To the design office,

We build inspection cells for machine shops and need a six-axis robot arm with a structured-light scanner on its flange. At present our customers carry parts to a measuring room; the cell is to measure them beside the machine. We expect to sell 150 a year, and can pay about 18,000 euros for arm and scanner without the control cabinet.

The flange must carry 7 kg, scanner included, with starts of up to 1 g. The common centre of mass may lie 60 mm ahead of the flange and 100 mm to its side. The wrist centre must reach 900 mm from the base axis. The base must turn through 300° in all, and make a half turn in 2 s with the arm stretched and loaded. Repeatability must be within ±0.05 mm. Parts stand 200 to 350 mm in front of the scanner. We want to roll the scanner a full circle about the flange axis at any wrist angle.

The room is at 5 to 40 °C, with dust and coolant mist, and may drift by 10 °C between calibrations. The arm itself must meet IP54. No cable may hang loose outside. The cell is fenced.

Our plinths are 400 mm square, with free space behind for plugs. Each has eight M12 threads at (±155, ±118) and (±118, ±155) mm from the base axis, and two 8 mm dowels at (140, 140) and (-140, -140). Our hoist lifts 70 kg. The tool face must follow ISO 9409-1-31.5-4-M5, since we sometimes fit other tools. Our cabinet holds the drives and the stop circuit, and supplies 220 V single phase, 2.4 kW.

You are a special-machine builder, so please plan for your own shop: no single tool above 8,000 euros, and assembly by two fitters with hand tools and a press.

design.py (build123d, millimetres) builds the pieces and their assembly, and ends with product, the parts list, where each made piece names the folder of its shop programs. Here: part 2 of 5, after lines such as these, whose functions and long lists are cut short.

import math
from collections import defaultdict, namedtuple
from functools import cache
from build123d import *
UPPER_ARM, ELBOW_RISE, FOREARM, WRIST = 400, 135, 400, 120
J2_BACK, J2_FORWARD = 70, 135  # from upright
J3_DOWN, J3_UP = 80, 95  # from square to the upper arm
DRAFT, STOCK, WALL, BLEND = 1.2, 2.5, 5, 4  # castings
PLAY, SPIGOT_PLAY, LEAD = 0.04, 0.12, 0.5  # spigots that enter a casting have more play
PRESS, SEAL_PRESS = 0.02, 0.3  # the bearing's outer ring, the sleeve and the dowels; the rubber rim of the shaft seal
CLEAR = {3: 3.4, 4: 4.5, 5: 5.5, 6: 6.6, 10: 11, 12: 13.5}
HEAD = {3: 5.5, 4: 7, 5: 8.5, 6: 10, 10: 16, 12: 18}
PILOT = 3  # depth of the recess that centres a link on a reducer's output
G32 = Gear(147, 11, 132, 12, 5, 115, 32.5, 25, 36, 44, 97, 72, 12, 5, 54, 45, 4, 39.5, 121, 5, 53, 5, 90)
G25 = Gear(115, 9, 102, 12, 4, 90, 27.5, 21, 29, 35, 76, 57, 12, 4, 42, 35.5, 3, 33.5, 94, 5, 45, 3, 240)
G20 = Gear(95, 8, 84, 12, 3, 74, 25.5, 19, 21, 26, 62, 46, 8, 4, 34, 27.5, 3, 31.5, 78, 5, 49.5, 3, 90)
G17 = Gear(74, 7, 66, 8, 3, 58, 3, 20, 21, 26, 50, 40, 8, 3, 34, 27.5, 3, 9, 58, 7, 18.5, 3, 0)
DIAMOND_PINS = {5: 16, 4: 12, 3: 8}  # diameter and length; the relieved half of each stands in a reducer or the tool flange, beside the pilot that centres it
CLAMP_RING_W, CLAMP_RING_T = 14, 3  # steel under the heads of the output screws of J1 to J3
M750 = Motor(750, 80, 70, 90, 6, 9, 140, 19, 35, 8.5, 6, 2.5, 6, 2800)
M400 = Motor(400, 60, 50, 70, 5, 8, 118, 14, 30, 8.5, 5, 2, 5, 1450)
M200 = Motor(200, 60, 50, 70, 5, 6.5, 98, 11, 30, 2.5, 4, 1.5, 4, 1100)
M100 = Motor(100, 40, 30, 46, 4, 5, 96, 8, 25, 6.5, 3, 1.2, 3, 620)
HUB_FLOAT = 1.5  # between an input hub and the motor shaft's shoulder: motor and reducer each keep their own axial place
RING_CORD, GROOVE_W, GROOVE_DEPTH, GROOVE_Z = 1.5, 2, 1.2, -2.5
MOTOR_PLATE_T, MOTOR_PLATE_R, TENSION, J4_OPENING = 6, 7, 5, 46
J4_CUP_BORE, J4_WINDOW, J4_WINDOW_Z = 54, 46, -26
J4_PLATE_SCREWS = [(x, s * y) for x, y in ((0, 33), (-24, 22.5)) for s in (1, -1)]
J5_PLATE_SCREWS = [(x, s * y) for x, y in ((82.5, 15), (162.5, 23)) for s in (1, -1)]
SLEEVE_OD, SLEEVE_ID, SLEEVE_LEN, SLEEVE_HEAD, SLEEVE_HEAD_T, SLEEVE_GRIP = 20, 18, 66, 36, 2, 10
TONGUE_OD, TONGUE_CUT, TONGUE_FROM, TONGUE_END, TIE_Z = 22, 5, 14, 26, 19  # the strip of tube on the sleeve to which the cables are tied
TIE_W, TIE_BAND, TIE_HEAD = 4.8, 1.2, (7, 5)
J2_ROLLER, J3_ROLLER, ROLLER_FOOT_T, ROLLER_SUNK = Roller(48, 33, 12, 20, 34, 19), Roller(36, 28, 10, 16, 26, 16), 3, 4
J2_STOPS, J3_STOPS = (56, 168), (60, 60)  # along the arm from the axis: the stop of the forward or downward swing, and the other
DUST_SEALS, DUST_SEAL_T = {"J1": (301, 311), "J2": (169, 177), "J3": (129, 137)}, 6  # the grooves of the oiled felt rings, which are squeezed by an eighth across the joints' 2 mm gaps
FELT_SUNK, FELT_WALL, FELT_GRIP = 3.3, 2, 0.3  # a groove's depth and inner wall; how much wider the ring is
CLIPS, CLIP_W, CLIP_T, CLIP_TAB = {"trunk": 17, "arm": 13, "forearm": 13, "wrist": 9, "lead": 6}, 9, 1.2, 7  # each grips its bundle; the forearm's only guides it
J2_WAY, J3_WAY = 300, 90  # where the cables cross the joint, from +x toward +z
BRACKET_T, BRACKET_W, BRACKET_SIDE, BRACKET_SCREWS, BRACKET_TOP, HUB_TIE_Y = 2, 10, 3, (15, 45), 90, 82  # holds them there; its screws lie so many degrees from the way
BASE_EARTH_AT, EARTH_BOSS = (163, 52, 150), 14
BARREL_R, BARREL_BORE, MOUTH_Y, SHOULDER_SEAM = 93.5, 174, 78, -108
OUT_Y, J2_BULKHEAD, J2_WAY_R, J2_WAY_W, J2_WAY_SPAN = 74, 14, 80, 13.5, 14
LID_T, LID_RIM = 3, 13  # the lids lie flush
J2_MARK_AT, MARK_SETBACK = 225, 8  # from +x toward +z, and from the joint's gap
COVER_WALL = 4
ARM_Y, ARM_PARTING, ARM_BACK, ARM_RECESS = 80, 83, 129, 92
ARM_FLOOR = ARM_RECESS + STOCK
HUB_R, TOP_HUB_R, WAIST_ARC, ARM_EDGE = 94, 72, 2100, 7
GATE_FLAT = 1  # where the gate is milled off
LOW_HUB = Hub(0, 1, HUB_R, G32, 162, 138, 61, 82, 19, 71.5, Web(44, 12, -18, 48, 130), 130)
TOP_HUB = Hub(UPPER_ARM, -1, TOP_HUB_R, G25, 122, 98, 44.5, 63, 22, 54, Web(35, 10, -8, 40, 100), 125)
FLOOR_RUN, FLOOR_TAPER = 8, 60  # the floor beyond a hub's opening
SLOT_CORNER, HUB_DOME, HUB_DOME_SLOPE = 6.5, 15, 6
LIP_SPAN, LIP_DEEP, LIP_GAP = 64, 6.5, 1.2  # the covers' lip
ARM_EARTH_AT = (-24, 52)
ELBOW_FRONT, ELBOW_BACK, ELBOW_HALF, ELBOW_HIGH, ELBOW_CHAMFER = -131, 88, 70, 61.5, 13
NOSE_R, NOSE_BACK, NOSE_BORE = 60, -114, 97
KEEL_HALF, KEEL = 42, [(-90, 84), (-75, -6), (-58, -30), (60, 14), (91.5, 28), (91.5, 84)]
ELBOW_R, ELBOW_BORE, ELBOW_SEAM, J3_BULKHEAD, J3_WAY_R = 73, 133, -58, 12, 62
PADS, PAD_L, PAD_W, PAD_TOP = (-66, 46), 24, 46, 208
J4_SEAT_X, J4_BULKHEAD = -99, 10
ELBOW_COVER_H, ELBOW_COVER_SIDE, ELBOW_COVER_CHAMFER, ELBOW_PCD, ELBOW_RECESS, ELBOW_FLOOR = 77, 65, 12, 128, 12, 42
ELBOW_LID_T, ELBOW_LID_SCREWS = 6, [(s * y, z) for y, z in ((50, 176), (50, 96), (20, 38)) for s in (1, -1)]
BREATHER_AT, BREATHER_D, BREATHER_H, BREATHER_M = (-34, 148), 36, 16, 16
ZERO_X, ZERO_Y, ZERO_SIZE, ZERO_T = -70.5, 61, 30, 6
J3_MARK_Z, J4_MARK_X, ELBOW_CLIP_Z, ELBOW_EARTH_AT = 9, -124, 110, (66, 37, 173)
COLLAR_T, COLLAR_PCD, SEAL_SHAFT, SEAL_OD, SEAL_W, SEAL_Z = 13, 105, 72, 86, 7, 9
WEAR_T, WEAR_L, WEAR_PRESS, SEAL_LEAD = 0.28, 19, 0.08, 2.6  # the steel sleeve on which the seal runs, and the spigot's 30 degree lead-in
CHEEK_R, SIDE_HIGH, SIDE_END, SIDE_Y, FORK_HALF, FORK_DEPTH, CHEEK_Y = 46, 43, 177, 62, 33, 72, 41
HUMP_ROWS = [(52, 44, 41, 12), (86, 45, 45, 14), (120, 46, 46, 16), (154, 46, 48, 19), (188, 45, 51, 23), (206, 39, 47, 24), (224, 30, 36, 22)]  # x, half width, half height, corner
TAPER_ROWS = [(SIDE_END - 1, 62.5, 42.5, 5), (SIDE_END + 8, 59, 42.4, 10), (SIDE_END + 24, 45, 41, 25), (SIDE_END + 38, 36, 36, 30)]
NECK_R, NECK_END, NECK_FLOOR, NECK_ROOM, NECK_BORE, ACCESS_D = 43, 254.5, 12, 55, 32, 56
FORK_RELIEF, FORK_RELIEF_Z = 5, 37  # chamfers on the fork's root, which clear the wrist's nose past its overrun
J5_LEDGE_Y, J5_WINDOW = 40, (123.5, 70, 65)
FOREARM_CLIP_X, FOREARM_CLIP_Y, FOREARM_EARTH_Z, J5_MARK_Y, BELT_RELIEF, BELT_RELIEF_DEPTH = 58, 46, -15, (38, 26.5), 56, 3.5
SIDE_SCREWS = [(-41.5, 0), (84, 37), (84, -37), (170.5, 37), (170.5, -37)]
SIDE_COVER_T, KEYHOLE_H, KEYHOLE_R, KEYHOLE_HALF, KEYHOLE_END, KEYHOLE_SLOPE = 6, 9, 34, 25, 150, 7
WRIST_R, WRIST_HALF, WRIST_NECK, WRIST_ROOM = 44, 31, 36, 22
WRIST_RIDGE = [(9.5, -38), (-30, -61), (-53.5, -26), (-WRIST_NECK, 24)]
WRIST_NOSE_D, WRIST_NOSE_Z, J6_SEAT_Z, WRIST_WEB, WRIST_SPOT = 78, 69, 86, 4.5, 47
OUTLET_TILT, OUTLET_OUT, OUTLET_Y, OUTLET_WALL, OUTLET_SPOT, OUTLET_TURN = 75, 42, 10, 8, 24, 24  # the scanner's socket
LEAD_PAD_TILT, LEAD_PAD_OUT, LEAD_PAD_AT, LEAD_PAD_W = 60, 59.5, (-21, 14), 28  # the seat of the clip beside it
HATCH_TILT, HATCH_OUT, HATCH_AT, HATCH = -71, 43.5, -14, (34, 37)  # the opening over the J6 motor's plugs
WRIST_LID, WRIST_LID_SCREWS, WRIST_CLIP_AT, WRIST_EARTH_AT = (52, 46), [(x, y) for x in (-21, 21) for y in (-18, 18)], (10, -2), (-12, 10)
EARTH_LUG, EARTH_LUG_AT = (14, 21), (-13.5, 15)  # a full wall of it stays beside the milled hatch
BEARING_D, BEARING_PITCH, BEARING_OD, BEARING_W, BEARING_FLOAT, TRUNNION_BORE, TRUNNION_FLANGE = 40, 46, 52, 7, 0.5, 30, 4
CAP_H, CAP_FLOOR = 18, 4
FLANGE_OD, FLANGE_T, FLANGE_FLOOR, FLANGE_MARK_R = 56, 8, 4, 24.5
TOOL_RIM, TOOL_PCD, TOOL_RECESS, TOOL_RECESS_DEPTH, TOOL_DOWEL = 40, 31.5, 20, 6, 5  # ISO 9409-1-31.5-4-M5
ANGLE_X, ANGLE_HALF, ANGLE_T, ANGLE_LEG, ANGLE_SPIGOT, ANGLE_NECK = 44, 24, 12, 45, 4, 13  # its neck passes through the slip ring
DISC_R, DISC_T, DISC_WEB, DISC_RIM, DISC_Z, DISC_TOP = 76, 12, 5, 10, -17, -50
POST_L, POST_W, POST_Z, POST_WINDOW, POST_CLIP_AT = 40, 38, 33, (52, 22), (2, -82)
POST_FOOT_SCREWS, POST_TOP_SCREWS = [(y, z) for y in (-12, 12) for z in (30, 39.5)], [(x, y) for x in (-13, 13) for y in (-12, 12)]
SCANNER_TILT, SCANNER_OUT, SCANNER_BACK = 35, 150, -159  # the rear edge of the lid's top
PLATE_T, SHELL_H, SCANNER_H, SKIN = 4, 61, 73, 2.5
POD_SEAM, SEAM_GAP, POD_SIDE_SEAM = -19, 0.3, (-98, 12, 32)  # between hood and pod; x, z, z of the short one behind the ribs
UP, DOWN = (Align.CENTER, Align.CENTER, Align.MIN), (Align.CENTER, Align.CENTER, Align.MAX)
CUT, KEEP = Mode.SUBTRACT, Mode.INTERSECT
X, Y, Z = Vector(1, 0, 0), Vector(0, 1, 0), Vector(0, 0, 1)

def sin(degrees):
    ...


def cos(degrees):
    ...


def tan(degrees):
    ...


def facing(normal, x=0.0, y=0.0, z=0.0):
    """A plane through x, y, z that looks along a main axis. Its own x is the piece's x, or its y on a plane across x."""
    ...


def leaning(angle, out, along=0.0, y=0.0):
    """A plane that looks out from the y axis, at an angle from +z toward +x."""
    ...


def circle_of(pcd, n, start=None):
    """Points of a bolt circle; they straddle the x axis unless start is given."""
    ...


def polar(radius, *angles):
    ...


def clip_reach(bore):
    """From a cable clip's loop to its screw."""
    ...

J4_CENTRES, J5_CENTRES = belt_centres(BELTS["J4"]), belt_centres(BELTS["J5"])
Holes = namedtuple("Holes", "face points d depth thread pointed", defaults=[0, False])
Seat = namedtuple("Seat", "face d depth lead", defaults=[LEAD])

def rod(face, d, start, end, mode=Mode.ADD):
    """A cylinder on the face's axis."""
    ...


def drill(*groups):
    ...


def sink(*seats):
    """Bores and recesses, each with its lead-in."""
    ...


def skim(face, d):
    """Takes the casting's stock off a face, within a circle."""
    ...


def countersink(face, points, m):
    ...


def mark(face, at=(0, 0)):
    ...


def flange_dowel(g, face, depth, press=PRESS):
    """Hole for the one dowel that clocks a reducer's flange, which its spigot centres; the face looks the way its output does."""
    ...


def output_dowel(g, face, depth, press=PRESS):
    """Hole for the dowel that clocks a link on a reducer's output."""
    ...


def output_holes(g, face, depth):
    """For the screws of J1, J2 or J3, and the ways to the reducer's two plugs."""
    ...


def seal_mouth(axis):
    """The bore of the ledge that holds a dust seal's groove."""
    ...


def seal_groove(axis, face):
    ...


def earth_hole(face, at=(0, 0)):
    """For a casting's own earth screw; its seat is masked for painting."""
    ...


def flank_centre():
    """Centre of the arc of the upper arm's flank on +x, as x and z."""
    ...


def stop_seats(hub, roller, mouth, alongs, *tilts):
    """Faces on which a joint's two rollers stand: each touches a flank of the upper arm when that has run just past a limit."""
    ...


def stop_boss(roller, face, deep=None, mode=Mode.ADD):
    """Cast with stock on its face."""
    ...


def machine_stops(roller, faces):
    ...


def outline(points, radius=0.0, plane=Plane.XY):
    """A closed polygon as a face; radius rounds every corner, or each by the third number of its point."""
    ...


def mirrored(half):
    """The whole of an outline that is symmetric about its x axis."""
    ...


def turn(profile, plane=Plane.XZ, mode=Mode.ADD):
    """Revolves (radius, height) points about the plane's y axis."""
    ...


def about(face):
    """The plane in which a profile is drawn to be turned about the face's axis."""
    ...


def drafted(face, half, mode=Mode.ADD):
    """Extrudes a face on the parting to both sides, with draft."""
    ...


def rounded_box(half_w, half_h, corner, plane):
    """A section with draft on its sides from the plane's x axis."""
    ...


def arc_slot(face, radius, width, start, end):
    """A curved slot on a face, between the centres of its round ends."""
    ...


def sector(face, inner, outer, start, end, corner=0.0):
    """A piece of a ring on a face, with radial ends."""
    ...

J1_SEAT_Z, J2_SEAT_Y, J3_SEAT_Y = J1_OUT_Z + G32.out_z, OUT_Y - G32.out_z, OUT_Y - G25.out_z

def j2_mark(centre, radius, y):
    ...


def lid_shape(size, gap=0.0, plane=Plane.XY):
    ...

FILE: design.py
# ================================================================ Upper arm, about J2 with z toward J3
def hub_inside(hub):
    return facing(-Y, y=OUT_Y - PILOT, z=hub.z)


def hub_outside(hub):
    return facing(Y, y=ARM_BACK, z=hub.z)


def hub_recess(hub):
    return facing(Y, y=ARM_RECESS, z=hub.z)


def hub_seats(hub):
    """Pilot for the reducer's output, seat of the cover, and the seat of the clamp ring between the webs."""
    return (
        Seat(hub_inside(hub), hub.gear.out_d, PILOT),
        Seat(hub_outside(hub), hub.cover + 0.8, LID_T, 0),
        Seat(hub_outside(hub).offset(-LID_T), hub.gear.out_pcd + CLAMP_RING_W + 1, ARM_BACK - LID_T - ARM_RECESS, 0),
    )


def hub_holes(hub):
    """For the output's screws, the cover's and the cable clip's, and the output's dowel."""
    g, face, through = hub.gear, hub_inside(hub).offset(-PILOT), ARM_RECESS - OUT_Y + 1
    return (
        output_holes(g, face, through),
        Holes(hub_outside(hub).offset(-LID_T), circle_of((hub.cover + hub.opening) / 2, 6), 3, 7, 7),
        Holes(hub_outside(hub), [(clip_reach(CLIPS["arm"]), -hub.toward * hub.clip)], CLEAR[4], WALL + 1),
        output_dowel(g, face, through),
    )


ARM_EARTH_HOLE = earth_hole(facing(Y, ARM_EARTH_AT[0], ARM_FLOOR, ARM_EARTH_AT[1]))
ARM_MARKS = j2_mark((0, 0, 0), HUB_R, ARM_Y + MARK_SETBACK), mark(facing(-X, -math.sqrt(TOP_HUB_R**2 - J3_MARK_Z**2), ARM_Y + MARK_SETBACK, UPPER_ARM + J3_MARK_Z))


def hub_slot(hub, corner=SLOT_CORNER):
    """The slot in which the cables and their bracket travel; its ends stay clear of them with a stop roller squeezed."""
    way, low, high = (J2_WAY, -J2_FORWARD, J2_BACK) if hub is LOW_HUB else (J3_WAY, -J3_UP, J3_DOWN)
    return sector(facing(-Y, y=ARM_Y, z=hub.z), hub.slot_in, hub.slot_out, way + low - hub.beyond, way + high + hub.beyond, corner)


def seal_land(hub):
    """The ring of the inner face on which the joint's seal runs; it is cast with stock and milled flush."""
    return outline([(hub.slot_out - 2, 0), (hub.radius - 1.8, 0), (hub.radius - 2.2, STOCK), (hub.slot_out - 1.6, STOCK)], plane=about(facing(-Y, y=ARM_Y, z=hub.z)))


def along_arm(hub, points, x=0.0):
    """An outline in the arm's side view, as y and the distance from a hub's axis toward the other."""
    return outline([(y, hub.z + hub.toward * along) for y, along in points], plane=Plane.YZ.offset(x))


def arm_section(y, inset):
    """Two hubs and the hollow flanks between them."""
    low, top, arc = HUB_R - inset, TOP_HUB_R - inset, WAIST_ARC + inset
    centre, j3 = flank_centre(), Vector(0, UPPER_ARM)
    a, b = centre.normalized() * low, j3 + (centre - j3).normalized() * top
    with BuildSketch(facing(-Y, y=y)) as section:
        with BuildLine():
            ThreePointArc((-a.X, a.Y), (0, -low), a)
            ThreePointArc(a, (centre.X - arc, centre.Y), b)
            ThreePointArc(b, (0, UPPER_ARM + top), (-b.X, b.Y))
            ThreePointArc((-b.X, b.Y), (arc - centre.X, centre.Y), (-a.X, a.Y))
        make_face()
    return section.sketch.face()


@cache
def arm_skin():
    """The upper arm as cast, parted near its inner face."""
    with BuildPart() as skin:
        extrude(-arm_section(ARM_PARTING, 0), ARM_BACK - ARM_PARTING, taper=DRAFT)
        fillet(skin.edges().group_by(Axis.Y)[-1], ARM_EDGE)
        extrude(arm_section(ARM_PARTING, 0), ARM_PARTING - ARM_Y, taper=30)
        for hub in (LOW_HUB, TOP_HUB):
            r, high = hub.gear.out_d / 2 + 4.5, ARM_Y - OUT_Y + PILOT
            turn([(0, -high - 1), (r + 0.4, -high - 1), (r, STOCK), (0, STOCK)], about(hub_inside(hub)))
            fillet(skin.edges(Select.NEW), BLEND)
            revolve(seal_land(hub), Axis((0, 0, hub.z), Y))
    return skin.part


@cache
def arm_room():
    roof = ARM_BACK - WALL
    with BuildPart() as room:
        extrude(arm_section(roof, WALL + 1), roof - ARM_Y - WALL, taper=-DRAFT)
        fillet(room.edges().filter_by(lambda e: abs((e @ 0).Y - (e @ 1).Y) < 0.1), 3)
        for hub in (LOW_HUB, TOP_HUB):
            rod(hub_outside(hub), hub.cover + 2, 0, -LID_T - WALL, CUT)  # ring for the cover's screws
            rod(hub_outside(hub), hub.opening, -LID_T - WALL - 1, 5)
            rod(hub_recess(hub), 2 * (hub.slot_in + STOCK), ARM_Y - ARM_RECESS, STOCK, CUT)  # the boss
            web, edge = hub.web, hub.opening / 2 + FLOOR_RUN
            extrude(along_arm(hub, [(ARM_Y, 16), (ARM_FLOOR, 16), (ARM_FLOOR, edge), (ARM_Y + WALL - 1, edge + FLOOR_TAPER), (ARM_Y, edge + FLOOR_TAPER)]), HUB_R, both=True, mode=CUT)
            for x in (web.x, -web.x):
                extrude(along_arm(hub, [(ARM_Y, web.start), (ARM_FLOOR, web.start), (ARM_BACK, web.full), (ARM_BACK, web.end), (ARM_Y, web.end)], x), web.thick / 2, both=True, mode=CUT)
    return room.part


@cache
def make_upper_arm():
    with BuildPart() as arm:
        add(arm_skin())
        add(arm_room(), mode=CUT)
        split(bisect_by=Plane.XY.offset(GATE_FLAT - HUB_R))
        for hub in (LOW_HUB, TOP_HUB):
            skim(hub_inside(hub), hub.gear.out_d + 12)
            sink(*hub_seats(hub))
            revolve(seal_land(hub), Axis((0, 0, hub.z), Y), mode=CUT)
            extrude(hub_slot(hub).translate(-Y), ARM_Y - ARM_FLOOR - 2, mode=CUT)
            drill(*hub_holes(hub))
        drill(ARM_EARTH_HOLE, *ARM_MARKS)
    return arm.part


@cache
def make_hub_cover(hub):
    """Its smooth dome is the room in which the cable loop bends; a round lip keeps the cables off the cast edge where they enter the arm."""
    r = hub.opening / 2
    lip = [(r + 1, 1, 0), (r + 1, 0, 0), (r - LIP_GAP, 0, 0), (r - LIP_GAP, -LIP_DEEP, 1), (r - LIP_GAP - 3.5, -LIP_DEEP, 2.4), (r - LIP_GAP - 3.5, HUB_DOME - 2, 0)]
    with BuildPart() as cover:
        turn([(0, HUB_DOME), (r - HUB_DOME_SLOPE, HUB_DOME, 8), (r, 0), (hub.cover / 2, 0), (hub.cover / 2, LID_T), (r + 2, LID_T), (r + 2 - HUB_DOME_SLOPE, HUB_DOME + LID_T, 8 + LID_T), (0, HUB_DOME + LID_T)])
        revolve(outline(lip, plane=Plane.XZ.rotated((0, 0, -90 * hub.toward - LIP_SPAN / 2))), Axis.Z, LIP_SPAN)
        with Locations(*hub_holes(hub)[1].points):
            Hole(CLEAR[3] / 2)
    return cover.part


def make_lower_hub_cover():
    return make_hub_cover(LOW_HUB)


def make_upper_hub_cover():
    return make_hub_cover(TOP_HUB)


# ================================================================ Elbow
ELBOW_AXIS, FOREARM_AXIS = facing(Y), facing(X, z=ELBOW_RISE)
J3_MOUTH, J3_FACE, ELBOW_RIM = ELBOW_AXIS.offset(MOUTH_Y), ELBOW_AXIS.offset(J3_SEAT_Y - G25.cup_flange), facing(-Y, y=ELBOW_SEAM)
ELBOW_NOSE, ELBOW_REAR = facing(-X, ELBOW_FRONT, z=ELBOW_RISE), facing(X, ELBOW_BACK)
J4_FACE = Plane(origin=(J4_SEAT_X + G20.cup_flange, 0, ELBOW_RISE), x_dir=-Z, z_dir=-X)
ZERO_FACE = facing(-X, ZERO_X, ZERO_Y)
J3_CHAMBER, J3_BORE = Seat(J3_MOUTH, seal_mouth("J3"), MOUTH_Y - J3_FACE.origin.Y, 0), Seat(J3_FACE, G25.cup_od, J3_BULKHEAD + 1)
J3_STOP_SEATS = stop_seats(TOP_HUB, J3_ROLLER, J3_MOUTH, J3_STOPS, J3_DOWN, -J3_UP)
ELBOW_EARTH_HOLE = earth_hole(facing(X, *ELBOW_EARTH_AT))
J4_CHAMBER, J4_BORE = Seat(ELBOW_NOSE, NOSE_BORE, J4_FACE.origin.X - ELBOW_FRONT), Seat(J4_FACE, G20.cup_od, J4_BULKHEAD + 1)
J3_HOLES = Holes(J3_FACE, circle_of(G25.pcd, G25.n), G25.m, J3_BULKHEAD + 1, J3_BULKHEAD + 1)
J4_HOLES = Holes(J4_FACE, circle_of(G20.pcd, G20.n), G20.m, J4_BULKHEAD + 1, J4_BULKHEAD + 1)
J3_DOWEL, J4_DOWEL = flange_dowel(G25, J3_FACE, J3_BULKHEAD + 1), flange_dowel(G20, J4_FACE, J4_BULKHEAD + 1)
ELBOW_CLIP_HOLE = Holes(facing(Y, clip_reach(CLIPS["arm"]), ELBOW_HALF, ELBOW_CLIP_Z), [(0, 0)], CLEAR[4], WALL + 1)
ELBOW_MARK, ZERO_MARK = mark(facing(-Z, J4_MARK_X, z=ELBOW_RISE - NOSE_R)), mark(facing(Z, z=ZERO_T), (0, -J3_MARK_Z))
COLLAR_HOLES = Holes(ELBOW_NOSE, circle_of(COLLAR_PCD, 12, 0), 3, 11, 8)
ELBOW_COVER_HOLES = Holes(ELBOW_RIM, circle_of(ELBOW_PCD, 4, 0), 4, 13, 9)
ELBOW_LID_HOLES = Holes(ELBOW_REAR, ELBOW_LID_SCREWS, 4, 10, 10)
ZERO_HOLES = Holes(ZERO_FACE, [(-8, 0), (8, 0)], 3, 5, 5)
SERVICE_PORTS = Holes(facing(Z, z=PAD_TOP), [(x, 0) for x in PADS], 10, 19, 19)
ELBOW_OPENING = [(34, 46, 5), (34, 102, 3), (44, 102, 5), (44, 180, 9)]  # half of it


def upright(half):
    """The whole of an outline that is symmetric about its y axis."""
    return [*half, *[(-p[0], *p[1:]) for p in half[::-1]]]


def elbow_box(inset, front, back):
    """The box round J4: eight-sided, its top and bottom falling away from the parting."""
    y, z, c = ELBOW_HALF - inset, ELBOW_HIGH - inset, ELBOW_CHAMFER - 0.6 * inset
    fall = z - (y - c) * tan(DRAFT)
    half = [(y, fall - c, 4), (y - c, fall, 5), (0, z, 0), (c - y, fall, 5), (-y, fall - c, 4)]
    extrude(outline(mirrored(half), plane=FOREARM_AXIS.offset(front)), back - front, dir=X)


@cache
def elbow_skin():
    """The elbow housing as cast, parted on y = 0."""
    front, back = ELBOW_FRONT - 3.5, KEEL[-1][0]
    with BuildPart() as skin:
        elbow_box(0, front - 2, back + 2)
        turn([(0, front - 1), (NOSE_R, front - 1), (NOSE_R, NOSE_BACK, 1.5), (NOSE_R + 32, NOSE_BACK + 26), (NOSE_R + 32, back - 14), (NOSE_R + 17, back + 1), (0, back + 1)], about(FOREARM_AXIS), KEEP)
        drafted(outline([(front, 60), (back, 60), (back, 210), (front, 210)], plane=Plane.XZ), ELBOW_HALF + 2, KEEP)
        keel = extrude(outline(KEEL, plane=Plane.XZ), KEEL_HALF, both=True, taper=DRAFT, mode=Mode.PRIVATE)
        add(keel.fillet(6, [e for e in keel.edges() if abs((e @ 0.5).Y) > KEEL_HALF - 1 and (e @ 0.5).X < -70]))
        fillet(skin.edges(Select.NEW), BLEND)
        turn([(0, ELBOW_SEAM - STOCK), (ELBOW_R + (ELBOW_SEAM - STOCK) * tan(DRAFT), ELBOW_SEAM - STOCK), (ELBOW_R, 0), (ELBOW_R - (MOUTH_Y + STOCK) * tan(DRAFT), MOUTH_Y + STOCK), (0, MOUTH_Y + STOCK)], about(ELBOW_AXIS))
        fillet(skin.edges(Select.NEW), BLEND - 1)
        with BuildSketch(facing(Y, z=76)):  # saddle over the cable window
            RectangleRounded(72, 44, 6)
        extrude(amount=MOUTH_Y - 3, taper=DRAFT)
        with BuildSketch(facing(-Y, z=73)):  # web between barrel and box
            RectangleRounded(68, 22, 4)
        extrude(amount=-ELBOW_SEAM - 1, taper=DRAFT)
        for x in PADS:
            drafted(outline([(x - PAD_L / 2 - 2, PAD_TOP - 16, 0), (x + PAD_L / 2 + 2, PAD_TOP - 16, 0), (x + PAD_L / 2, PAD_TOP, 2), (x - PAD_L / 2, PAD_TOP, 2)], plane=Plane.XZ), PAD_W / 2)
            fillet(skin.edges(Select.NEW), BLEND / 2)
        stop_boss(J3_ROLLER, J3_STOP_SEATS[0], MOUTH_Y - KEEL_HALF + 6)
        stop_boss(J3_ROLLER, J3_STOP_SEATS[1])
    return skin.part


@cache
def elbow_room():
    wall, bulkhead, back = J4_FACE.origin.X + J4_BULKHEAD, J3_FACE.origin.Y - J3_BULKHEAD, ELBOW_BACK - 9
    with BuildPart() as room:
        elbow_box(WALL - 0.5, wall, back)
        extrude(outline([(KEEL[0][0] + 6, 90), (KEEL[1][0] + 2, 20), (55, 20), (back, 31), (back, 90)], plane=Plane.XZ), KEEL_HALF - WALL - 1.5, both=True, taper=DRAFT)
        for face in J3_STOP_SEATS:
            stop_boss(J3_ROLLER, face, mode=CUT)
        with BuildSketch(ELBOW_EARTH_HOLE.face):  # lug for the earth screw
            with Locations((0, EARTH_BOSS)):
                SlotCenterToCenter(2 * EARTH_BOSS, EARTH_BOSS, rotation=90)
        extrude(amount=-12, mode=CUT)
        inner, rim, bore, chamber, ledge = ELBOW_R - WALL - 1.5, ELBOW_PCD / 2 - 6, G25.cup_od / 2 - STOCK, ELBOW_BORE / 2, J3_CHAMBER.d / 2 - STOCK
        turn([(0, ELBOW_SEAM - 8), (rim, ELBOW_SEAM - 8), (rim, ELBOW_SEAM + 15), (inner, ELBOW_SEAM + 21), (inner + 1.5, 0), (inner + 1, bulkhead, 3), (bore, bulkhead),
              (bore, bulkhead + J3_BULKHEAD + STOCK), (chamber, bulkhead + J3_BULKHEAD + STOCK, 3), (chamber, MOUTH_Y - 8.5), (ledge, MOUTH_Y - 2), (ledge, MOUTH_Y + 8), (0, MOUTH_Y + 8)], about(ELBOW_AXIS))
        with BuildSketch(facing(Z, y=55.5, z=J3_WAY_R - 8)):  # the cables' window
            RectangleRounded(60, 27, 4)
        extrude(amount=38)
        nose, bore = NOSE_BORE / 2 - STOCK, G20.cup_od / 2 - STOCK
        turn([(0, ELBOW_FRONT - 8), (nose, ELBOW_FRONT - 8), (nose, wall - J4_BULKHEAD - STOCK, 3), (bore, wall - J4_BULKHEAD - STOCK), (bore, wall + 1), (0, wall + 1)], about(FOREARM_AXIS))
        extrude(outline(upright(ELBOW_OPENING), plane=ELBOW_REAR.offset(-12)), 20, dir=X)
    return room.part


@cache
def make_elbow_housing():
    with BuildPart() as elbow:
        add(elbow_skin())
        add(elbow_room(), mode=CUT)
        skim(J3_MOUTH, 2 * ELBOW_R + 4)
        rod(ELBOW_RIM, 2 * ELBOW_R + 1, 0, STOCK + 1, CUT)
        skim(ELBOW_NOSE, 2 * NOSE_R + 4)
        skim(ELBOW_REAR, 6 * ELBOW_R)
        with BuildSketch(ZERO_FACE):
            Rectangle(ZERO_SIZE + 4, 3 * ZERO_SIZE / 2)
        extrude(amount=4, mode=CUT)
        sink(J3_CHAMBER, J3_BORE, J4_CHAMBER, J4_BORE)
        seal_groove("J3", J3_MOUTH)
        machine_stops(J3_ROLLER, J3_STOP_SEATS)
        drill(J3_HOLES, J3_DOWEL, J4_HOLES, J4_DOWEL, COLLAR_HOLES, ELBOW_COVER_HOLES, ELBOW_LID_HOLES, ZERO_HOLES, SERVICE_PORTS, ELBOW_CLIP_HOLE, ELBOW_EARTH_HOLE, ELBOW_MARK)
    return elbow.part


BREATHER_HOLE = Holes(facing(Z, z=ELBOW_LID_T), [BREATHER_AT], BREATHER_M, ELBOW_LID_T, ELBOW_LID_T)


@cache
def make_elbow_lid():
    with BuildPart() as lid:
        extrude(outline(upright([(40, 31, 8), (40, 87, 3), (57, 87, 8), (57, 186, 12)])), ELBOW_LID_T)
        with Locations(*ELBOW_LID_SCREWS):
            Hole(CLEAR[4] / 2)
        drill(BREATHER_HOLE)
    return lid.part


@cache
def make_zero_plate():
    with BuildPart() as plate:
        with BuildSketch():
            RectangleRounded(ZERO_SIZE, ZERO_SIZE, 2)
        extrude(amount=ZERO_T)
        with Locations(*ZERO_HOLES.points):
            Hole(CLEAR[3] / 2)
        countersink(facing(Z, z=ZERO_T), ZERO_HOLES.points, 3)
        drill(ZERO_MARK)
    return plate.part


# Turned pieces: (radius, z) of the outside and of the inside, each from the low end up.
Turned = namedtuple("Turned", "outside inside")
COLLAR = Turned(
    [(NOSE_BORE / 2 - SPIGOT_PLAY / 2 - LEAD, -PILOT), (NOSE_BORE / 2 - SPIGOT_PLAY / 2, LEAD - PILOT), (NOSE_BORE / 2 - SPIGOT_PLAY / 2, 0), (NOSE_R - 0.8, 0), (NOSE_R, 0.8), (NOSE_R, COLLAR_T - 3), (NOSE_R - 3, COLLAR_T)],
    [(SEAL_OD / 2 + LEAD, -PILOT), (SEAL_OD / 2, 1.5 - PILOT), (SEAL_OD / 2, SEAL_Z), (SEAL_SHAFT / 2 + 1, SEAL_Z), (SEAL_SHAFT / 2 + 1, COLLAR_T - LEAD), (SEAL_SHAFT / 2 + 1 + LEAD, COLLAR_T)],
)
COLLAR_TOP = facing(Z, z=COLLAR_T)
COLLAR_DRILLED = [Holes(COLLAR_TOP, COLLAR_HOLES.points, CLEAR[3], COLLAR_T + 0.5), Holes(COLLAR_TOP, COLLAR_HOLES.points, 6, 3.5)]


def lathe(piece):
    turn(piece.outside + piece.inside[::-1])


@cache
def make_collar():
    with BuildPart() as collar:
        lathe(COLLAR)
        drill(*COLLAR_DRILLED)
    return collar.part


# ================================================================ Forearm
FOREARM_END = FOREARM + J4_SEAT_X - G20.out_z
NECK_FACE, NECK_SHOULDER, NECK_INSIDE = facing(X, FOREARM_END + PILOT), facing(X, NECK_END), facing(-X, FOREARM_END - NECK_FLOOR)
DRIVE_SIDE, CABLE_SIDE, J5_LEDGE = facing(-Y, y=-SIDE_Y), facing(Y, y=SIDE_Y), facing(-Y, y=-J5_LEDGE_Y)
J4_PILOT, SLEEVE_SEAT = Seat(NECK_FACE, G20.out_d, PILOT), Seat(NECK_FACE.offset(-PILOT), SLEEVE_HEAD + 1.5, SLEEVE_HEAD_T + 0.5, 0)
SLEEVE_BORE = Seat(SLEEVE_SEAT.face.offset(-SLEEVE_SEAT.depth), NECK_BORE, NECK_FLOOR)
NECK_HOLES, NECK_DOWEL = Holes(SLEEVE_SEAT.face, circle_of(G20.out_pcd, G20.out_n), CLEAR[G20.out_m], NECK_FLOOR + 1), output_dowel(G20, SLEEVE_SEAT.face, NECK_FLOOR + 1)
J5_DOWEL = flange_dowel(G17, facing(-Y, y=-CHEEK_Y), DIAMOND_PINS[G17.m] / 2 + 0.5)._replace(pointed=True)
FOREARM_CLIP_HOLE = Holes(facing(Y, FOREARM_CLIP_X, FOREARM_CLIP_Y), [(0, 0)], 4, 10, 8.5, pointed=True)
FOREARM_EARTH_HOLE = earth_hole(facing(Y, FOREARM_CLIP_X, FOREARM_CLIP_Y, FOREARM_EARTH_Z))
FOREARM_MARKS = mark(facing(-Z, NECK_END - MARK_SETBACK, z=-NECK_R)), mark(facing(Z, y=J5_MARK_Y[0], z=CHEEK_R))
J5_PLATE_HOLES = Holes(J5_LEDGE, J5_PLATE_SCREWS, 4, 9, 9)
FORK_CAP = facing(-X, FORK_DEPTH + 0.4)
FORK_ACCESS = Seat(FORK_CAP, ACCESS_D, WALL + 3, 0)  # way in for the J4 output's screws
J5_PLATE_ENDS = (FORK_DEPTH + 3, 170)
LEDGE_PLAN = [(x + way * (TENSION / 2 + 0.5), 32, 6.5) for x, way in zip(J5_PLATE_ENDS, (-1, 1))]


def cheek_features(side):
    """Recess, bore, their screws and those of the cover, alike on both sides."""
    wall = side.offset(CHEEK_Y - SIDE_Y)
    return Seat(side, G17.od + 1, SIDE_Y - CHEEK_Y, 0), Seat(wall, G17.body, 10), Holes(wall, circle_of(G17.pcd, G17.n), 3, 9, 9), Holes(side, SIDE_SCREWS, 3, 11, 8)


def side_section(plane, inset):
    """Outline of a forearm side and of its cover."""
    with BuildSketch(plane) as section:
        Circle(CHEEK_R - inset)
        Rectangle(SIDE_END - inset, 2 * (SIDE_HIGH - inset), align=(Align.MIN, Align.CENTER))
        fillet(section.vertices().filter_by(lambda v: 5 < v.X < 60), 20 + inset)
        fillet(section.vertices().filter_by(lambda v: v.X > 100), max(6 - inset, 2))
    return section.sketch.face()

@cache
def forearm_skin():
    """The forearm as cast, parted on z = 0."""
    wide, end = SIDE_Y + STOCK + 0.8, FOREARM_END + PILOT + STOCK
    with BuildPart() as skin:
        extrude(side_section(Plane.XZ, 0), wide + 1, both=True)
        drafted(outline(mirrored([(-60, wide), (SIDE_END + 5, wide)])), CHEEK_R + 2, KEEP)
        loft([rounded_box(w, h, r, facing(X, x)) for x, w, h, r in TAPER_ROWS])
        loft([rounded_box(w, h, r, facing(X, x)) for x, w, h, r in HUMP_ROWS])
        spigot = SEAL_SHAFT / 2 + STOCK
        turn([(0, SIDE_END + 12), (NECK_R, SIDE_END + 12), (NECK_R, NECK_END + 1), (spigot, NECK_END + 4), (spigot, end), (0, end + 1)], about(facing(X)))
        fillet(skin.edges(Select.NEW), BLEND)
    return skin.part


@cache
def fork_gap():
    with BuildPart() as gap:
        drafted(outline(mirrored([(-CHEEK_R - 14, FORK_HALF + 0.8, 0), (FORK_DEPTH + 1, FORK_HALF + 0.8, 4)])), CHEEK_R + 16)
        for s in (1, -1):
            relief = [(FORK_DEPTH - 1, FORK_RELIEF_Z - 1), (FORK_DEPTH + FORK_RELIEF, SIDE_HIGH), (FORK_DEPTH + FORK_RELIEF, CHEEK_R + 2), (FORK_DEPTH - 1, CHEEK_R + 2)]
            extrude(outline([(x, s * z) for x, z in relief], plane=Plane.XZ), FORK_HALF - 5, both=True)
    return gap.part


@cache
def forearm_room():
    inner, front, back = SIDE_HIGH - WALL, FORK_DEPTH + WALL + 1, SIDE_END - WALL - 2
    with BuildPart() as room:
        for side in (DRIVE_SIDE, CABLE_SIDE):  # the pockets under the covers
            with BuildSketch(side.offset(CHEEK_Y + STOCK - 0.5 - SIDE_Y)):
                Circle(G17.od / 2 - 1.5)
                with Locations((10, 0)):
                    RectangleRounded(back - 10, 2 * inner - 6, 5, align=(Align.MIN, Align.CENTER))
                with Locations(*SIDE_SCREWS[1:]):
                    Circle(5.5, mode=CUT)
            extrude(amount=SIDE_Y - CHEEK_Y + 6)
        with BuildSketch(FOREARM_CLIP_HOLE.face, FOREARM_EARTH_HOLE.face):  # pads for the cable guide and the earth screw
            Circle(5.5)
        extrude(amount=CHEEK_Y - FOREARM_CLIP_Y, mode=CUT)
        with BuildSketch(facing(Y, (front + back) / 2, 8 - J5_LEDGE_Y)):
            RectangleRounded(back - front, 2 * inner, 12)
        extrude(amount=J5_LEDGE_Y + CHEEK_Y - 4)
        with BuildSketch(facing(-Y, J5_WINDOW[0], 10 - J5_LEDGE_Y)):
            RectangleRounded(*J5_WINDOW[1:], 6)
        extrude(amount=16)
        loft([rounded_box(w - 12, h - WALL - 0.5, r - 4, facing(X, x)) for x, w, h, r in HUMP_ROWS[2:6]])
        loft([rounded_box(34, 36, 14, facing(X, back - 10)), rounded_box(33, 34, 26, facing(X, back + 34))])
        neck, floor = NECK_R - WALL - 0.5, FOREARM_END - NECK_FLOOR - STOCK + 0.5
        turn([(0, back + 25), (neck, back + 25, 3), (neck, NECK_END - 14), (NECK_ROOM / 2 + 3, NECK_END - 2), (NECK_ROOM / 2 + 2.5, floor, 2), (0, floor)], about(facing(X)))
        rod(facing(X), ACCESS_D - 3, FORK_DEPTH - 2, front + 4)
        rod(facing(Y), G17.body - 2 * STOCK, -CHEEK_Y - 4, CHEEK_Y + 4)
        add(fork_gap())
    return room.part


@cache
def make_forearm():
    with BuildPart() as forearm:
        add(forearm_skin())
        add(forearm_room(), mode=CUT)
        for side in (DRIVE_SIDE, CABLE_SIDE):
            skim(side, 2 * FOREARM)
            sink(*cheek_features(side)[:2])
            drill(*cheek_features(side)[2:])
        extrude(outline(mirrored(LEDGE_PLAN), plane=J5_LEDGE), SIDE_Y, dir=-Y, mode=CUT)
        tip = FOREARM_END + PILOT - NECK_END
        turn([(SEAL_SHAFT / 2, 0), (NECK_R + 2, 0), (NECK_R + 2, tip + 6), (0, tip + 6), (0, tip), (SEAL_SHAFT / 2 - SEAL_LEAD * tan(30), tip), (SEAL_SHAFT / 2, tip - SEAL_LEAD)], about(NECK_SHOULDER), CUT)
        skim(NECK_INSIDE, NECK_ROOM)
        sink(J4_PILOT, SLEEVE_SEAT, SLEEVE_BORE, FORK_ACCESS)
        drill(NECK_HOLES, NECK_DOWEL, J5_DOWEL, J5_PLATE_HOLES, FOREARM_CLIP_HOLE, FOREARM_EARTH_HOLE, *FOREARM_MARKS)
    return forearm.part


def keyhole(z, inset):
    with BuildSketch(Plane.XY.offset(z)) as section:
        Circle(KEYHOLE_R - inset)
        Rectangle(KEYHOLE_END - inset, 2 * (KEYHOLE_HALF - inset), align=(Align.MIN, Align.CENTER))
        fillet(section.vertices().filter_by(lambda v: 5 < v.X < 60), 6 + inset)
        fillet(section.vertices().filter_by(lambda v: v.X > 100), 12 - inset)
    return section.sketch.face()


SIDE_COVER_TOP = facing(Z, z=SIDE_COVER_T)
SIDE_COVER_DRILLED = [Holes(SIDE_COVER_TOP, SIDE_SCREWS, CLEAR[3], SIDE_COVER_T + 1), Holes(SIDE_COVER_TOP, SIDE_SCREWS, 6, 3)]


@cache
def side_cover_skin():
    top = SIDE_COVER_T + KEYHOLE_H
    with BuildPart() as skin:
        extrude(side_section(Plane.XY.offset(-STOCK), 0.3), SIDE_COVER_T + STOCK, taper=DRAFT)
        fillet(skin.edges().group_by(Axis.Z)[-1], 1.5)
        loft([keyhole(SIDE_COVER_T, 0), keyhole(top - 1.2, KEYHOLE_SLOPE - 1.5), keyhole(top, KEYHOLE_SLOPE + 1)], ruled=True)
    return skin.part


@cache
def side_cover_room():
    with BuildPart() as room:
        loft([keyhole(-STOCK - 1, 1.5), keyhole(2.6, 2), keyhole(SIDE_COVER_T + KEYHOLE_H - COVER_WALL + 0.5, KEYHOLE_SLOPE + 2)], ruled=True)
    return room.part


def belt_relief():
    """Milled room for the J5 belt and its pulleys."""
    with BuildSketch(facing(-Z, J5_CENTRES / 2)) as relief:
        SlotCenterToCenter(J5_CENTRES, BELT_RELIEF)
    return relief.sketch


@cache
def make_forearm_cover():
    with BuildPart() as cover:
        add(side_cover_skin())
        add(side_cover_room(), mode=CUT)
        split(bisect_by=Plane.XY)
        extrude(belt_relief(), -BELT_RELIEF_DEPTH, mode=CUT)
        drill(*SIDE_COVER_DRILLED)
    return cover.part


# ================================================================ Wrist
WRIST_DRIVEN, WRIST_IDLE, WRIST_NOSE = facing(-Y, y=-WRIST_HALF), facing(Y, y=WRIST_HALF), facing(Z, z=J6_SEAT_Z - G17.cup_flange)
WRIST_INSIDE = facing(Y, y=PILOT + WRIST_WEB - WRIST_HALF)
J5_PILOT, BEARING_SEAT, BEARING_SHOULDER = Seat(WRIST_DRIVEN, G17.out_d, PILOT), Seat(WRIST_IDLE, BEARING_OD - PRESS, BEARING_W), Seat(WRIST_IDLE, 48, 11, 0)
J6_BORE = Seat(WRIST_NOSE, G17.cup_od, G17.motor_z - G17.cup_flange + 1)
J5_OUT_HOLES = Holes(WRIST_DRIVEN.offset(-PILOT), circle_of(G17.out_pcd, G17.out_n), CLEAR[3], WRIST_WEB + 1)
J6_HOLES = Holes(WRIST_NOSE, circle_of(G17.pcd, G17.n), 3, 11, 8.5)
J5_OUT_DOWEL, J6_DOWEL = output_dowel(G17, J5_OUT_HOLES.face, WRIST_WEB + 1), flange_dowel(G17, WRIST_NOSE, 8)
OUTLET_FACE, HATCH_FACE = leaning(OUTLET_TILT, OUTLET_OUT, y=OUTLET_Y), leaning(HATCH_TILT, HATCH_OUT, HATCH_AT)
OUTLET_SEAT, OUTLET_HOLE = Seat(OUTLET_FACE.offset(STOCK), OUTLET_SPOT, STOCK, 0), Holes(OUTLET_FACE, [(0, 0)], 16, OUTLET_WALL + 1, OUTLET_WALL + 1)
HATCH_HOLES, HATCH_DEPTH = Holes(HATCH_FACE, WRIST_LID_SCREWS, 3, 8, 8), 11
WRIST_EARTH_HOLE = Holes(HATCH_FACE.offset(-HATCH_DEPTH), [WRIST_EARTH_AT], 4, 9, 9)
LEAD_PAD = leaning(LEAD_PAD_TILT, LEAD_PAD_OUT, *LEAD_PAD_AT)
LEAD_CLIP_HOLE = Holes(LEAD_PAD, [(0, 0)], 4, 10, 8.5, pointed=True)
WRIST_MARK = mark(facing(X, WRIST_R - J5_MARK_Y[1] * tan(DRAFT), J5_MARK_Y[1]))


def wrist_section(inset):
    with BuildSketch(Plane.XZ) as section:
        Circle(WRIST_R)
        add(outline([(WRIST_NECK, WRIST_NOSE_Z + 2), (WRIST_NECK, 0), *WRIST_RIDGE, (-WRIST_NECK, WRIST_NOSE_Z + 2)]))
        fillet([section.vertices().sort_by_distance((*p, 0))[0] for p in WRIST_RIDGE[1:3]], 8 if inset else 4)
        if inset:
            offset(amount=-inset)
    return section.sketch.face()


@cache
def wrist_skin():
    """The wrist body as cast, parted on y = 0."""
    top = WRIST_NOSE.origin.Z + STOCK
    with BuildPart() as skin:
        drafted(wrist_section(0), WRIST_HALF)
        chamfer([e for e in skin.edges() if all(abs((e @ t).Y) > WRIST_HALF - 0.1 for t in (0, 1))], 1.5)
        turn([(0, -80), (80, -80), (80, WRIST_NOSE_Z - 62), (WRIST_NOSE_D / 2 - 4, WRIST_NOSE_Z + 1), (0, WRIST_NOSE_Z + 1)], mode=KEEP)
        turn([(0, WRIST_NOSE_Z - 14), (WRIST_HALF - 2, WRIST_NOSE_Z - 14), (WRIST_NOSE_D / 2, WRIST_NOSE_Z - 4), (WRIST_NOSE_D / 2, top + 2), (0, top + 2)])
        drafted(outline([(-80, -80), (80, -80), (80, top + 0.8), (-80, top + 0.8)], plane=Plane.XZ), WRIST_NOSE_D / 2 + 2, KEEP)
        pad = [HATCH_FACE.from_local_coords((x * (WRIST_LID[0] / 2 + 1), 0, z)) for x, z in ((-1, -6), (1, -6), (1, STOCK), (-1, STOCK))]
        drafted(outline([(p.X, p.Z) for p in pad], plane=Plane.XZ), WRIST_LID[1] / 2 + 1)
        pad = [LEAD_PAD.from_local_coords((x, 0, z)) for x, z in ((-12, 0), (7, 0), (12, -14), (-12, -6))]
        extrude(outline([(p.X, p.Z) for p in pad], plane=Plane.XZ), LEAD_PAD_W, dir=Y, taper=DRAFT)
    return skin.part


@cache
def wrist_room():
    with BuildPart() as room:
        extrude(wrist_section(WALL + 0.5), WRIST_ROOM, both=True)
        split(bisect_by=Plane.XY.offset(WRIST_NOSE_Z - 8), keep=Keep.BOTTOM)
        rod(Plane.XY, G17.cup_od - 3, WRIST_NOSE_Z - 10, WRIST_NOSE.origin.Z + 8)
        rod(facing(Y), BEARING_SHOULDER.d - 4, 0, WRIST_HALF + 5)
        rod(OUTLET_FACE, OUTLET_SPOT + 2, 0, -OUTLET_WALL, CUT)
        with BuildSketch(HATCH_FACE):  # lug for the earth screw, under a corner of the hatch
            with Locations(EARTH_LUG_AT):
                RectangleRounded(*EARTH_LUG, 5)
        extrude(amount=-HATCH_DEPTH - 8, mode=CUT)
    return room.part


@cache
def make_wrist_body():
    with BuildPart() as wrist:
        add(wrist_skin())
        add(wrist_room(), mode=CUT)
        skim(WRIST_NOSE, WRIST_NOSE_D + 4)
        skim(WRIST_INSIDE, WRIST_SPOT)
        with BuildSketch(HATCH_FACE):
            Rectangle(WRIST_LID[0] + 4, 2 * WRIST_HALF + 4)
        extrude(amount=STOCK + 1, mode=CUT)
        extrude(lid_shape(HATCH, plane=HATCH_FACE), -HATCH_DEPTH, mode=CUT)
        sink(J5_PILOT, BEARING_SHOULDER, BEARING_SEAT, J6_BORE, OUTLET_SEAT)
        drill(J5_OUT_HOLES, J5_OUT_DOWEL, J6_HOLES, J6_DOWEL, OUTLET_HOLE, HATCH_HOLES, WRIST_EARTH_HOLE, LEAD_CLIP_HOLE, WRIST_MARK)
    return wrist.part


@cache
def make_wrist_lid():
    with BuildPart() as lid:
        with BuildSketch():
            RectangleRounded(*WRIST_LID, 5)
            with Locations(*WRIST_LID_SCREWS):
                Circle(CLEAR[3] / 2, mode=CUT)
            with Locations(WRIST_CLIP_AT):
                Circle(CLEAR[4] / 2, mode=CUT)
        extrude(amount=LID_T)
        countersink(facing(Z, z=LID_T), WRIST_LID_SCREWS, 3)
    return lid.part


TRUNNION_LEN = CHEEK_Y - WRIST_HALF + BEARING_W
TRUNNION_SHOULDER = TRUNNION_LEN - BEARING_W - BEARING_FLOAT
TRUNNION = Turned(  # the bearing floats on it, since the J5 reducer places the wrist
    [(G17.od / 2, -TRUNNION_FLANGE), (G17.od / 2, 0), (G17.body / 2 - PLAY / 2, 0), (G17.body / 2 - PLAY / 2, 7), (G17.body / 2 - PLAY / 2 - LEAD, 7.5), (22, 7.5),
     (22, TRUNNION_SHOULDER), (BEARING_D / 2 - PLAY / 4, TRUNNION_SHOULDER), (BEARING_D / 2 - PLAY / 4, TRUNNION_LEN - LEAD), (BEARING_D / 2 - LEAD, TRUNNION_LEN)],
    [(TRUNNION_BORE / 2 + 3, -TRUNNION_FLANGE), (TRUNNION_BORE / 2, 3 - TRUNNION_FLANGE), (TRUNNION_BORE / 2, TRUNNION_LEN - 1.5), (TRUNNION_BORE / 2 + 1.5, TRUNNION_LEN)],
)
TRUNNION_DRILLED = [Holes(facing(-Z, z=-TRUNNION_FLANGE), circle_of(G17.pcd, G17.n), CLEAR[3], TRUNNION_FLANGE + 0.5)]
CAP_SKIRT = G17.flange + G17.cup_flange - 0.5
WRIST_CAP = Turned(
    [(WRIST_NOSE_D / 2, -CAP_SKIRT), (WRIST_NOSE_D / 2, CAP_H - 2), (WRIST_NOSE_D / 2 - 2, CAP_H)],
    [(G17.od / 2 + 0.4, -CAP_SKIRT), (G17.od / 2 + 0.1, 1 - CAP_SKIRT), (G17.od / 2 + 0.1, 0), (G17.body / 2 + 0.1, 0), (G17.body / 2 + 0.1, 9.5), (FLANGE_OD / 2 + 0.4, 9.5), (FLANGE_OD / 2 + 0.4, CAP_H - LEAD), (FLANGE_OD / 2 + 0.4 + LEAD, CAP_H)],
)
CAP_DRILLED = [Holes(facing(Z, z=CAP_H), J6_HOLES.points, CLEAR[3], CAP_H + 0.5), Holes(facing(Z, z=CAP_H), J6_HOLES.points, 6, CAP_H - CAP_FLOOR)]
CAP_DOWEL = flange_dowel(G17, facing(Z, z=CAP_H), CAP_H + 0.5, 0)  # its open end is the gauge hole of J6
SLIP_HOLES = Holes(facing(Z, z=CAP_H), circle_of(G17.pcd, 4), 3, 10, 7.5, pointed=True)
FLANGE_H = WRIST - J6_SEAT_Z - G17.out_z
FLANGE_FACE = facing(Z, z=FLANGE_H)
TOOL_FLANGE = Turned(
    [(FLANGE_OD / 2, -PILOT), (FLANGE_OD / 2, FLANGE_T - LEAD), (FLANGE_OD / 2 - LEAD, FLANGE_T), (TOOL_RIM / 2, FLANGE_T), (TOOL_RIM / 2, FLANGE_H - LEAD), (TOOL_RIM / 2 - LEAD, FLANGE_H)],
    [(G17.out_d / 2 + LEAD, -PILOT), (G17.out_d / 2, LEAD - PILOT), (G17.out_d / 2, 0), (7, 0), (7, FLANGE_H - TOOL_RECESS_DEPTH), (TOOL_RECESS / 2, FLANGE_H - TOOL_RECESS_DEPTH), (TOOL_RECESS / 2, FLANGE_H - LEAD), (TOOL_RECESS / 2 + LEAD, FLANGE_H)],
)
TOOL_HOLES, DOWEL_HOLE = Holes(FLANGE_FACE, circle_of(TOOL_PCD, 4), 5, FLANGE_H + 0.5, FLANGE_H + 0.5), Holes(FLANGE_FACE, [(TOOL_PCD / 2, 0)], TOOL_DOWEL, FLANGE_H + 0.5)
FLANGE_DRILLED = [Holes(FLANGE_FACE, J5_OUT_HOLES.points, 6, FLANGE_H - FLANGE_FLOOR), Holes(FLANGE_FACE, J5_OUT_HOLES.points, CLEAR[3], FLANGE_H + 0.5)]
FLANGE_DOWEL, FLANGE_MARK = output_dowel(G17, facing(-Z), 5)._replace(pointed=True), mark(facing(Z, z=FLANGE_T), (FLANGE_MARK_R, 0))


@cache
def make_trunnion():
    with BuildPart() as trunnion:
        lathe(TRUNNION)
        drill(*TRUNNION_DRILLED)
    return trunnion.part


@cache
def make_wrist_cap():
    with BuildPart() as cap:
        lathe(WRIST_CAP)
        drill(*CAP_DRILLED, CAP_DOWEL, SLIP_HOLES)
    return cap.part


@cache
def make_tool_flange():
    with BuildPart() as flange:
        lathe(TOOL_FLANGE)
        drill(*FLANGE_DRILLED, TOOL_HOLES, DOWEL_HOLE, FLANGE_DOWEL, FLANGE_MARK)
    return flange.part


# ================================================================ Drive pieces, z from a reducer's seat toward its output
def cup_profile(g, motor):
    """Adapter cup: the reducer's body in its bore, the motor on its floor; at J4 the motor's plate."""
    end, floor, r, bore = -g.motor_z + (0 if motor else MOTOR_PLATE_T), -g.depth - 1, g.cup_od / 2 - SPIGOT_PLAY / 2, g.body / 2
    pilot = (motor.pilot if motor else J4_CUP_BORE) / 2
    neck = [(g.in_d / 2 + 1.5, end + 2.8)] if g.in_d / 2 + 1.5 > pilot else []
    through = [(pilot, end + 2.8), *neck, (g.in_d / 2 + 1.5, floor)] if neck else [(pilot, floor)]
    return Turned(
        [(r - LEAD, end), (r, end + LEAD), (r, -g.cup_flange), (g.od / 2, -g.cup_flange), (g.od / 2, 0)],
        [(pilot + LEAD, end), (pilot, end + LEAD), *through, (bore, floor), (bore, -LEAD), (bore + LEAD, 0)],
    )


def cup_holes(g, motor):
    """For the flange's screws and dowel, and for the screws of the motor or its plate."""
    end = facing(-Z, z=cup_profile(g, motor).outside[0][1])
    flange = Holes(facing(-Z, z=-g.cup_flange), circle_of(g.pcd, g.n) + polar(g.pcd / 2, -g.pin), CLEAR[g.m], g.cup_flange + 0.5)
    if not motor:
        return flange, Holes(end, J4_PLATE_SCREWS, 4, 13, 10)
    floor = g.motor_z - g.depth - 0.5
    return flange, Holes(end, circle_of(motor.pcd, 4), motor.m, floor, floor)


@cache
def make_adapter(g, motor=None):
    with BuildPart() as cup:
        lathe(cup_profile(g, motor))
        if g in (G32, G25):
            rod(Plane.XY, g.body + 2 * GROOVE_DEPTH, GROOVE_Z - GROOVE_W / 2, GROOVE_Z + GROOVE_W / 2, CUT)
        if not motor:
            with Locations((0, 0, J4_WINDOW_Z)):
                Box(g.od, J4_WINDOW, g.motor_z, align=(Align.MIN, Align.CENTER, Align.MAX), mode=CUT)
        drill(*cup_holes(g, motor))
    return cup.part


def make_adapter_32():
    return make_adapter(G32, M750)


def make_adapter_25():
    return make_adapter(G25, M400)


def make_adapter_20():
    return make_adapter(G20)


def make_adapter_17():
    return make_adapter(G17, M100)


def hub_profile(g, motor):
    """Input hub. It is screwed to the wave generator, and slides on the motor's keyed shaft, on anti-fretting paste."""
    end, r, bore = motor.shaft_len - motor.shoulder, g.bore / 2 - PLAY / 2, motor.shaft / 2
    return Turned(
        [(g.in_d / 2, 0), (g.in_d / 2, g.hub_flange), (r, g.hub_flange), (r, end - LEAD), (r - LEAD, end)],
        [(bore + 2 + LEAD, 0), (bore + 2, LEAD), (bore + 2, HUB_FLOAT), (bore + LEAD, HUB_FLOAT), (bore, HUB_FLOAT + LEAD), (bore, end)],
    )


def hub_drilled(g):
    return Holes(facing(-Z), circle_of(g.in_pcd, 6), CLEAR[g.in_m], g.hub_flange + 0.1)


def keyway_top(motor):
    return motor.shaft / 2 + motor.key_high + 0.3


def keyway(motor, length):
    Box(keyway_top(motor), motor.key, length, align=(Align.MIN, Align.CENTER, Align.MIN), mode=CUT)


@cache
def make_hub(g, motor):
    with BuildPart() as hub:
        lathe(hub_profile(g, motor))
        keyway(motor, motor.shaft_len)
        drill(hub_drilled(g))
    return hub.part


def make_input_hub_32():
    return make_hub(G32, M750)


def make_input_hub_25():
    return make_hub(G25, M400)


def make_input_hub_17():
    return make_hub(G17, M100)


def clamp_ring_holes(g):
    return output_holes(g, facing(Z, z=CLAMP_RING_T), CLAMP_RING_T)


@cache
def make_clamp_ring(g):
    """Spreads the load of an output's screws over the casting."""
    with BuildPart() as ring:
        Cylinder((g.out_pcd + CLAMP_RING_W) / 2, CLAMP_RING_T, align=UP)
        Hole((g.out_pcd - CLAMP_RING_W) / 2)
        drill(clamp_ring_holes(g))
    return ring.part


def make_clamp_ring_32():
    return make_clamp_ring(G32)


def make_clamp_ring_25():
    return make_clamp_ring(G25)


def motor_plate_holes(centres):
    return Holes(facing(Z, centres, z=MOTOR_PLATE_T), circle_of(M200.pcd, 4), M200.m, MOTOR_PLATE_T, MOTOR_PLATE_T)


@cache
def make_motor_plate(centres, slots, half, cable_hole=0):
    """Carries a belt motor, centres from the reducer's axis; its slots set the belt's tension."""
    with BuildPart() as plate:
        with BuildSketch():
            add(outline(mirrored(half), MOTOR_PLATE_R))
            with Locations((centres, 0)):
                Circle(M200.pilot / 2 + 0.1, mode=CUT)
            with Locations(*slots):
                SlotCenterToCenter(TENSION, CLEAR[4] + 0.5, mode=CUT)
            if cable_hole:
                Circle(cable_hole / 2, mode=CUT)
        extrude(amount=MOTOR_PLATE_T)
        drill(motor_plate_holes(centres))
    return plate.part


def make_j4_motor_plate():
    return make_motor_plate(J4_CENTRES, tuple(J4_PLATE_SCREWS), ((-33, 28), (-8, 40), (10, 40), (22, 31), (J4_CENTRES + 31, 31)), J4_OPENING)


def make_j5_motor_plate():
    return make_motor_plate(J5_CENTRES, tuple(J5_PLATE_SCREWS), tuple((x, 31) for x in J5_PLATE_ENDS))


SLEEVE_FIT = (NECK_BORE + PRESS) / 2
SLEEVE = Turned(
    [(SLEEVE_OD / 2 - 0.3, -SLEEVE_LEN), (SLEEVE_OD / 2, 1 - SLEEVE_LEN), (SLEEVE_OD / 2, 0), (SLEEVE_HEAD / 2, 0), (SLEEVE_HEAD / 2, SLEEVE_HEAD_T), (SLEEVE_FIT, SLEEVE_HEAD_T),
     (SLEEVE_FIT, SLEEVE_GRIP - LEAD), (SLEEVE_FIT - LEAD, SLEEVE_GRIP), (TONGUE_OD / 2, SLEEVE_GRIP), (TONGUE_OD / 2, TONGUE_END)],
    [(SLEEVE_ID / 2 + 0.3, -SLEEVE_LEN), (SLEEVE_ID / 2, 1 - SLEEVE_LEN), (SLEEVE_ID / 2, TONGUE_END - 2), (SLEEVE_ID / 2 + 1, TONGUE_END)],
)


@cache
def make_cable_sleeve():
    """Pressed into the forearm; keeps the cables off the J4 reducer's fast shaft."""
    with BuildPart() as sleeve:
        lathe(SLEEVE)
        with Locations((0, TONGUE_CUT, TONGUE_FROM)):
            Box(SLEEVE_HEAD, TONGUE_OD, TONGUE_END, align=(Align.CENTER, Align.MAX, Align.MIN), mode=CUT)
    return sleeve.part


def bracket_screws(hub):
    return polar(hub.gear.pcd / 2, *BRACKET_SCREWS)


def bracket_foot(hub):
    """Lies on a reducer's flange, with x along the cables' way; it ends at the bend."""
    g, bend, (x, y) = hub.gear, BRACKET_SIDE + 2 * BRACKET_T, bracket_screws(hub)[0]
    with BuildSketch() as foot:
        add(arc_slot(Plane.XY, g.pcd / 2, HEAD[g.m] + 3, *BRACKET_SCREWS))
        add(outline([(hub.lane - BRACKET_W / 2, bend, 0), (hub.lane + BRACKET_W / 2, bend, 0), (hub.lane + BRACKET_W / 2, y - 2, 3), (x, y + 9, 0), (x - 2, y - 2, 0), (hub.lane - BRACKET_W / 2, bend + 2, 0)]))
        with Locations(*bracket_screws(hub)):
            Circle(CLEAR[g.m] / 2, mode=CUT)
    return foot.sketch


def flange_y(hub):
    return OUT_Y - hub.gear.out_z + hub.gear.flange


def bracket_tongue(hub, plane):
    """The upright above the bend, waisted for the tie; the plane's y is the height over the flange."""
    half, tie = BRACKET_W / 2, HUB_TIE_Y - flange_y(hub)
    side = [(half, 2 * BRACKET_T, 0), (half, tie - 1.2, 0), (half - 1, tie - 0.2, 0), (half - 1, tie + TIE_W + 0.2, 0), (half, tie + TIE_W + 1.2, 0), (half, BRACKET_TOP - flange_y(hub), 1.5)]
    return outline([(hub.lane + x, z, r) for x, z, r in upright(side)], plane=plane)


@cache
def make_cable_bracket(hub):
    """Holds the cables in the middle of their slot in the upper arm; they are tied to its side, and bend past it."""
    bend = BRACKET_SIDE + 2 * BRACKET_T
    with BuildPart() as bracket:
        extrude(bracket_foot(hub), BRACKET_T)
        with BuildSketch(facing(-Y, hub.lane, bend, BRACKET_T / 2)):
            Rectangle(BRACKET_W, BRACKET_T)
        revolve(axis=Axis((0, bend, 2 * BRACKET_T), -X), revolution_arc=90)
        extrude(bracket_tongue(hub, facing(-Y, y=BRACKET_SIDE)), BRACKET_T, dir=Y)
    return bracket.part


def make_j2_cable_bracket():
    return make_cable_bracket(LOW_HUB)


def make_j3_cable_bracket():
    return make_cable_bracket(TOP_HUB)


@cache
def make_dust_seal(axis):
    """Is pressed into the groove of one link, and the other slides on it. Its scarf lets it be renewed with the cables in place."""
    bore, od = DUST_SEALS[axis]
    with BuildPart() as seal:
        with BuildSketch():
            Circle((od + FELT_GRIP) / 2)
            Circle((bore - FELT_GRIP) / 2, mode=CUT)
            with Locations(((bore + od) / 4, 0)):
                Rectangle(16, SEAM_GAP, rotation=45, mode=CUT)
        extrude(amount=DUST_SEAL_T)
    return seal.part


def make_j1_dust_seal():
    return make_dust_seal("J1")


def make_j2_dust_seal():
    return make_dust_seal("J2")


def make_j3_dust_seal():
    return make_dust_seal("J3")


# ================================================================ Mount, about the flange's face with x toward the scanner
POST_FOOT_X = ANGLE_X + DISC_WEB
SCANNER_UP, SCANNER_AHEAD = Vector(cos(SCANNER_TILT), 0, -sin(SCANNER_TILT)), Vector(sin(SCANNER_TILT), 0, cos(SCANNER_TILT))
SCANNER_ON_TOOL = Plane(origin=Vector(SCANNER_OUT, 0, SCANNER_BACK) - SCANNER_UP * SCANNER_H, x_dir=SCANNER_AHEAD, z_dir=SCANNER_UP)
POST_X, _, POST_LOW = SCANNER_ON_TOOL.to_local_coords(Vector(POST_FOOT_X, 0, POST_Z))
POST_H = -POST_LOW - PLATE_T
POST_TOP, POST_FOOT = facing(Z), Plane(origin=(0, 0, -POST_H), x_dir=Y, z_dir=(-sin(SCANNER_TILT), 0, -cos(SCANNER_TILT)))
POST_HOLES = [Holes(POST_TOP, POST_TOP_SCREWS, 5, 14, 10), Holes(POST_FOOT, [(y, z - POST_Z) for y, z in POST_FOOT_SCREWS], 5, 13, 9.5)]
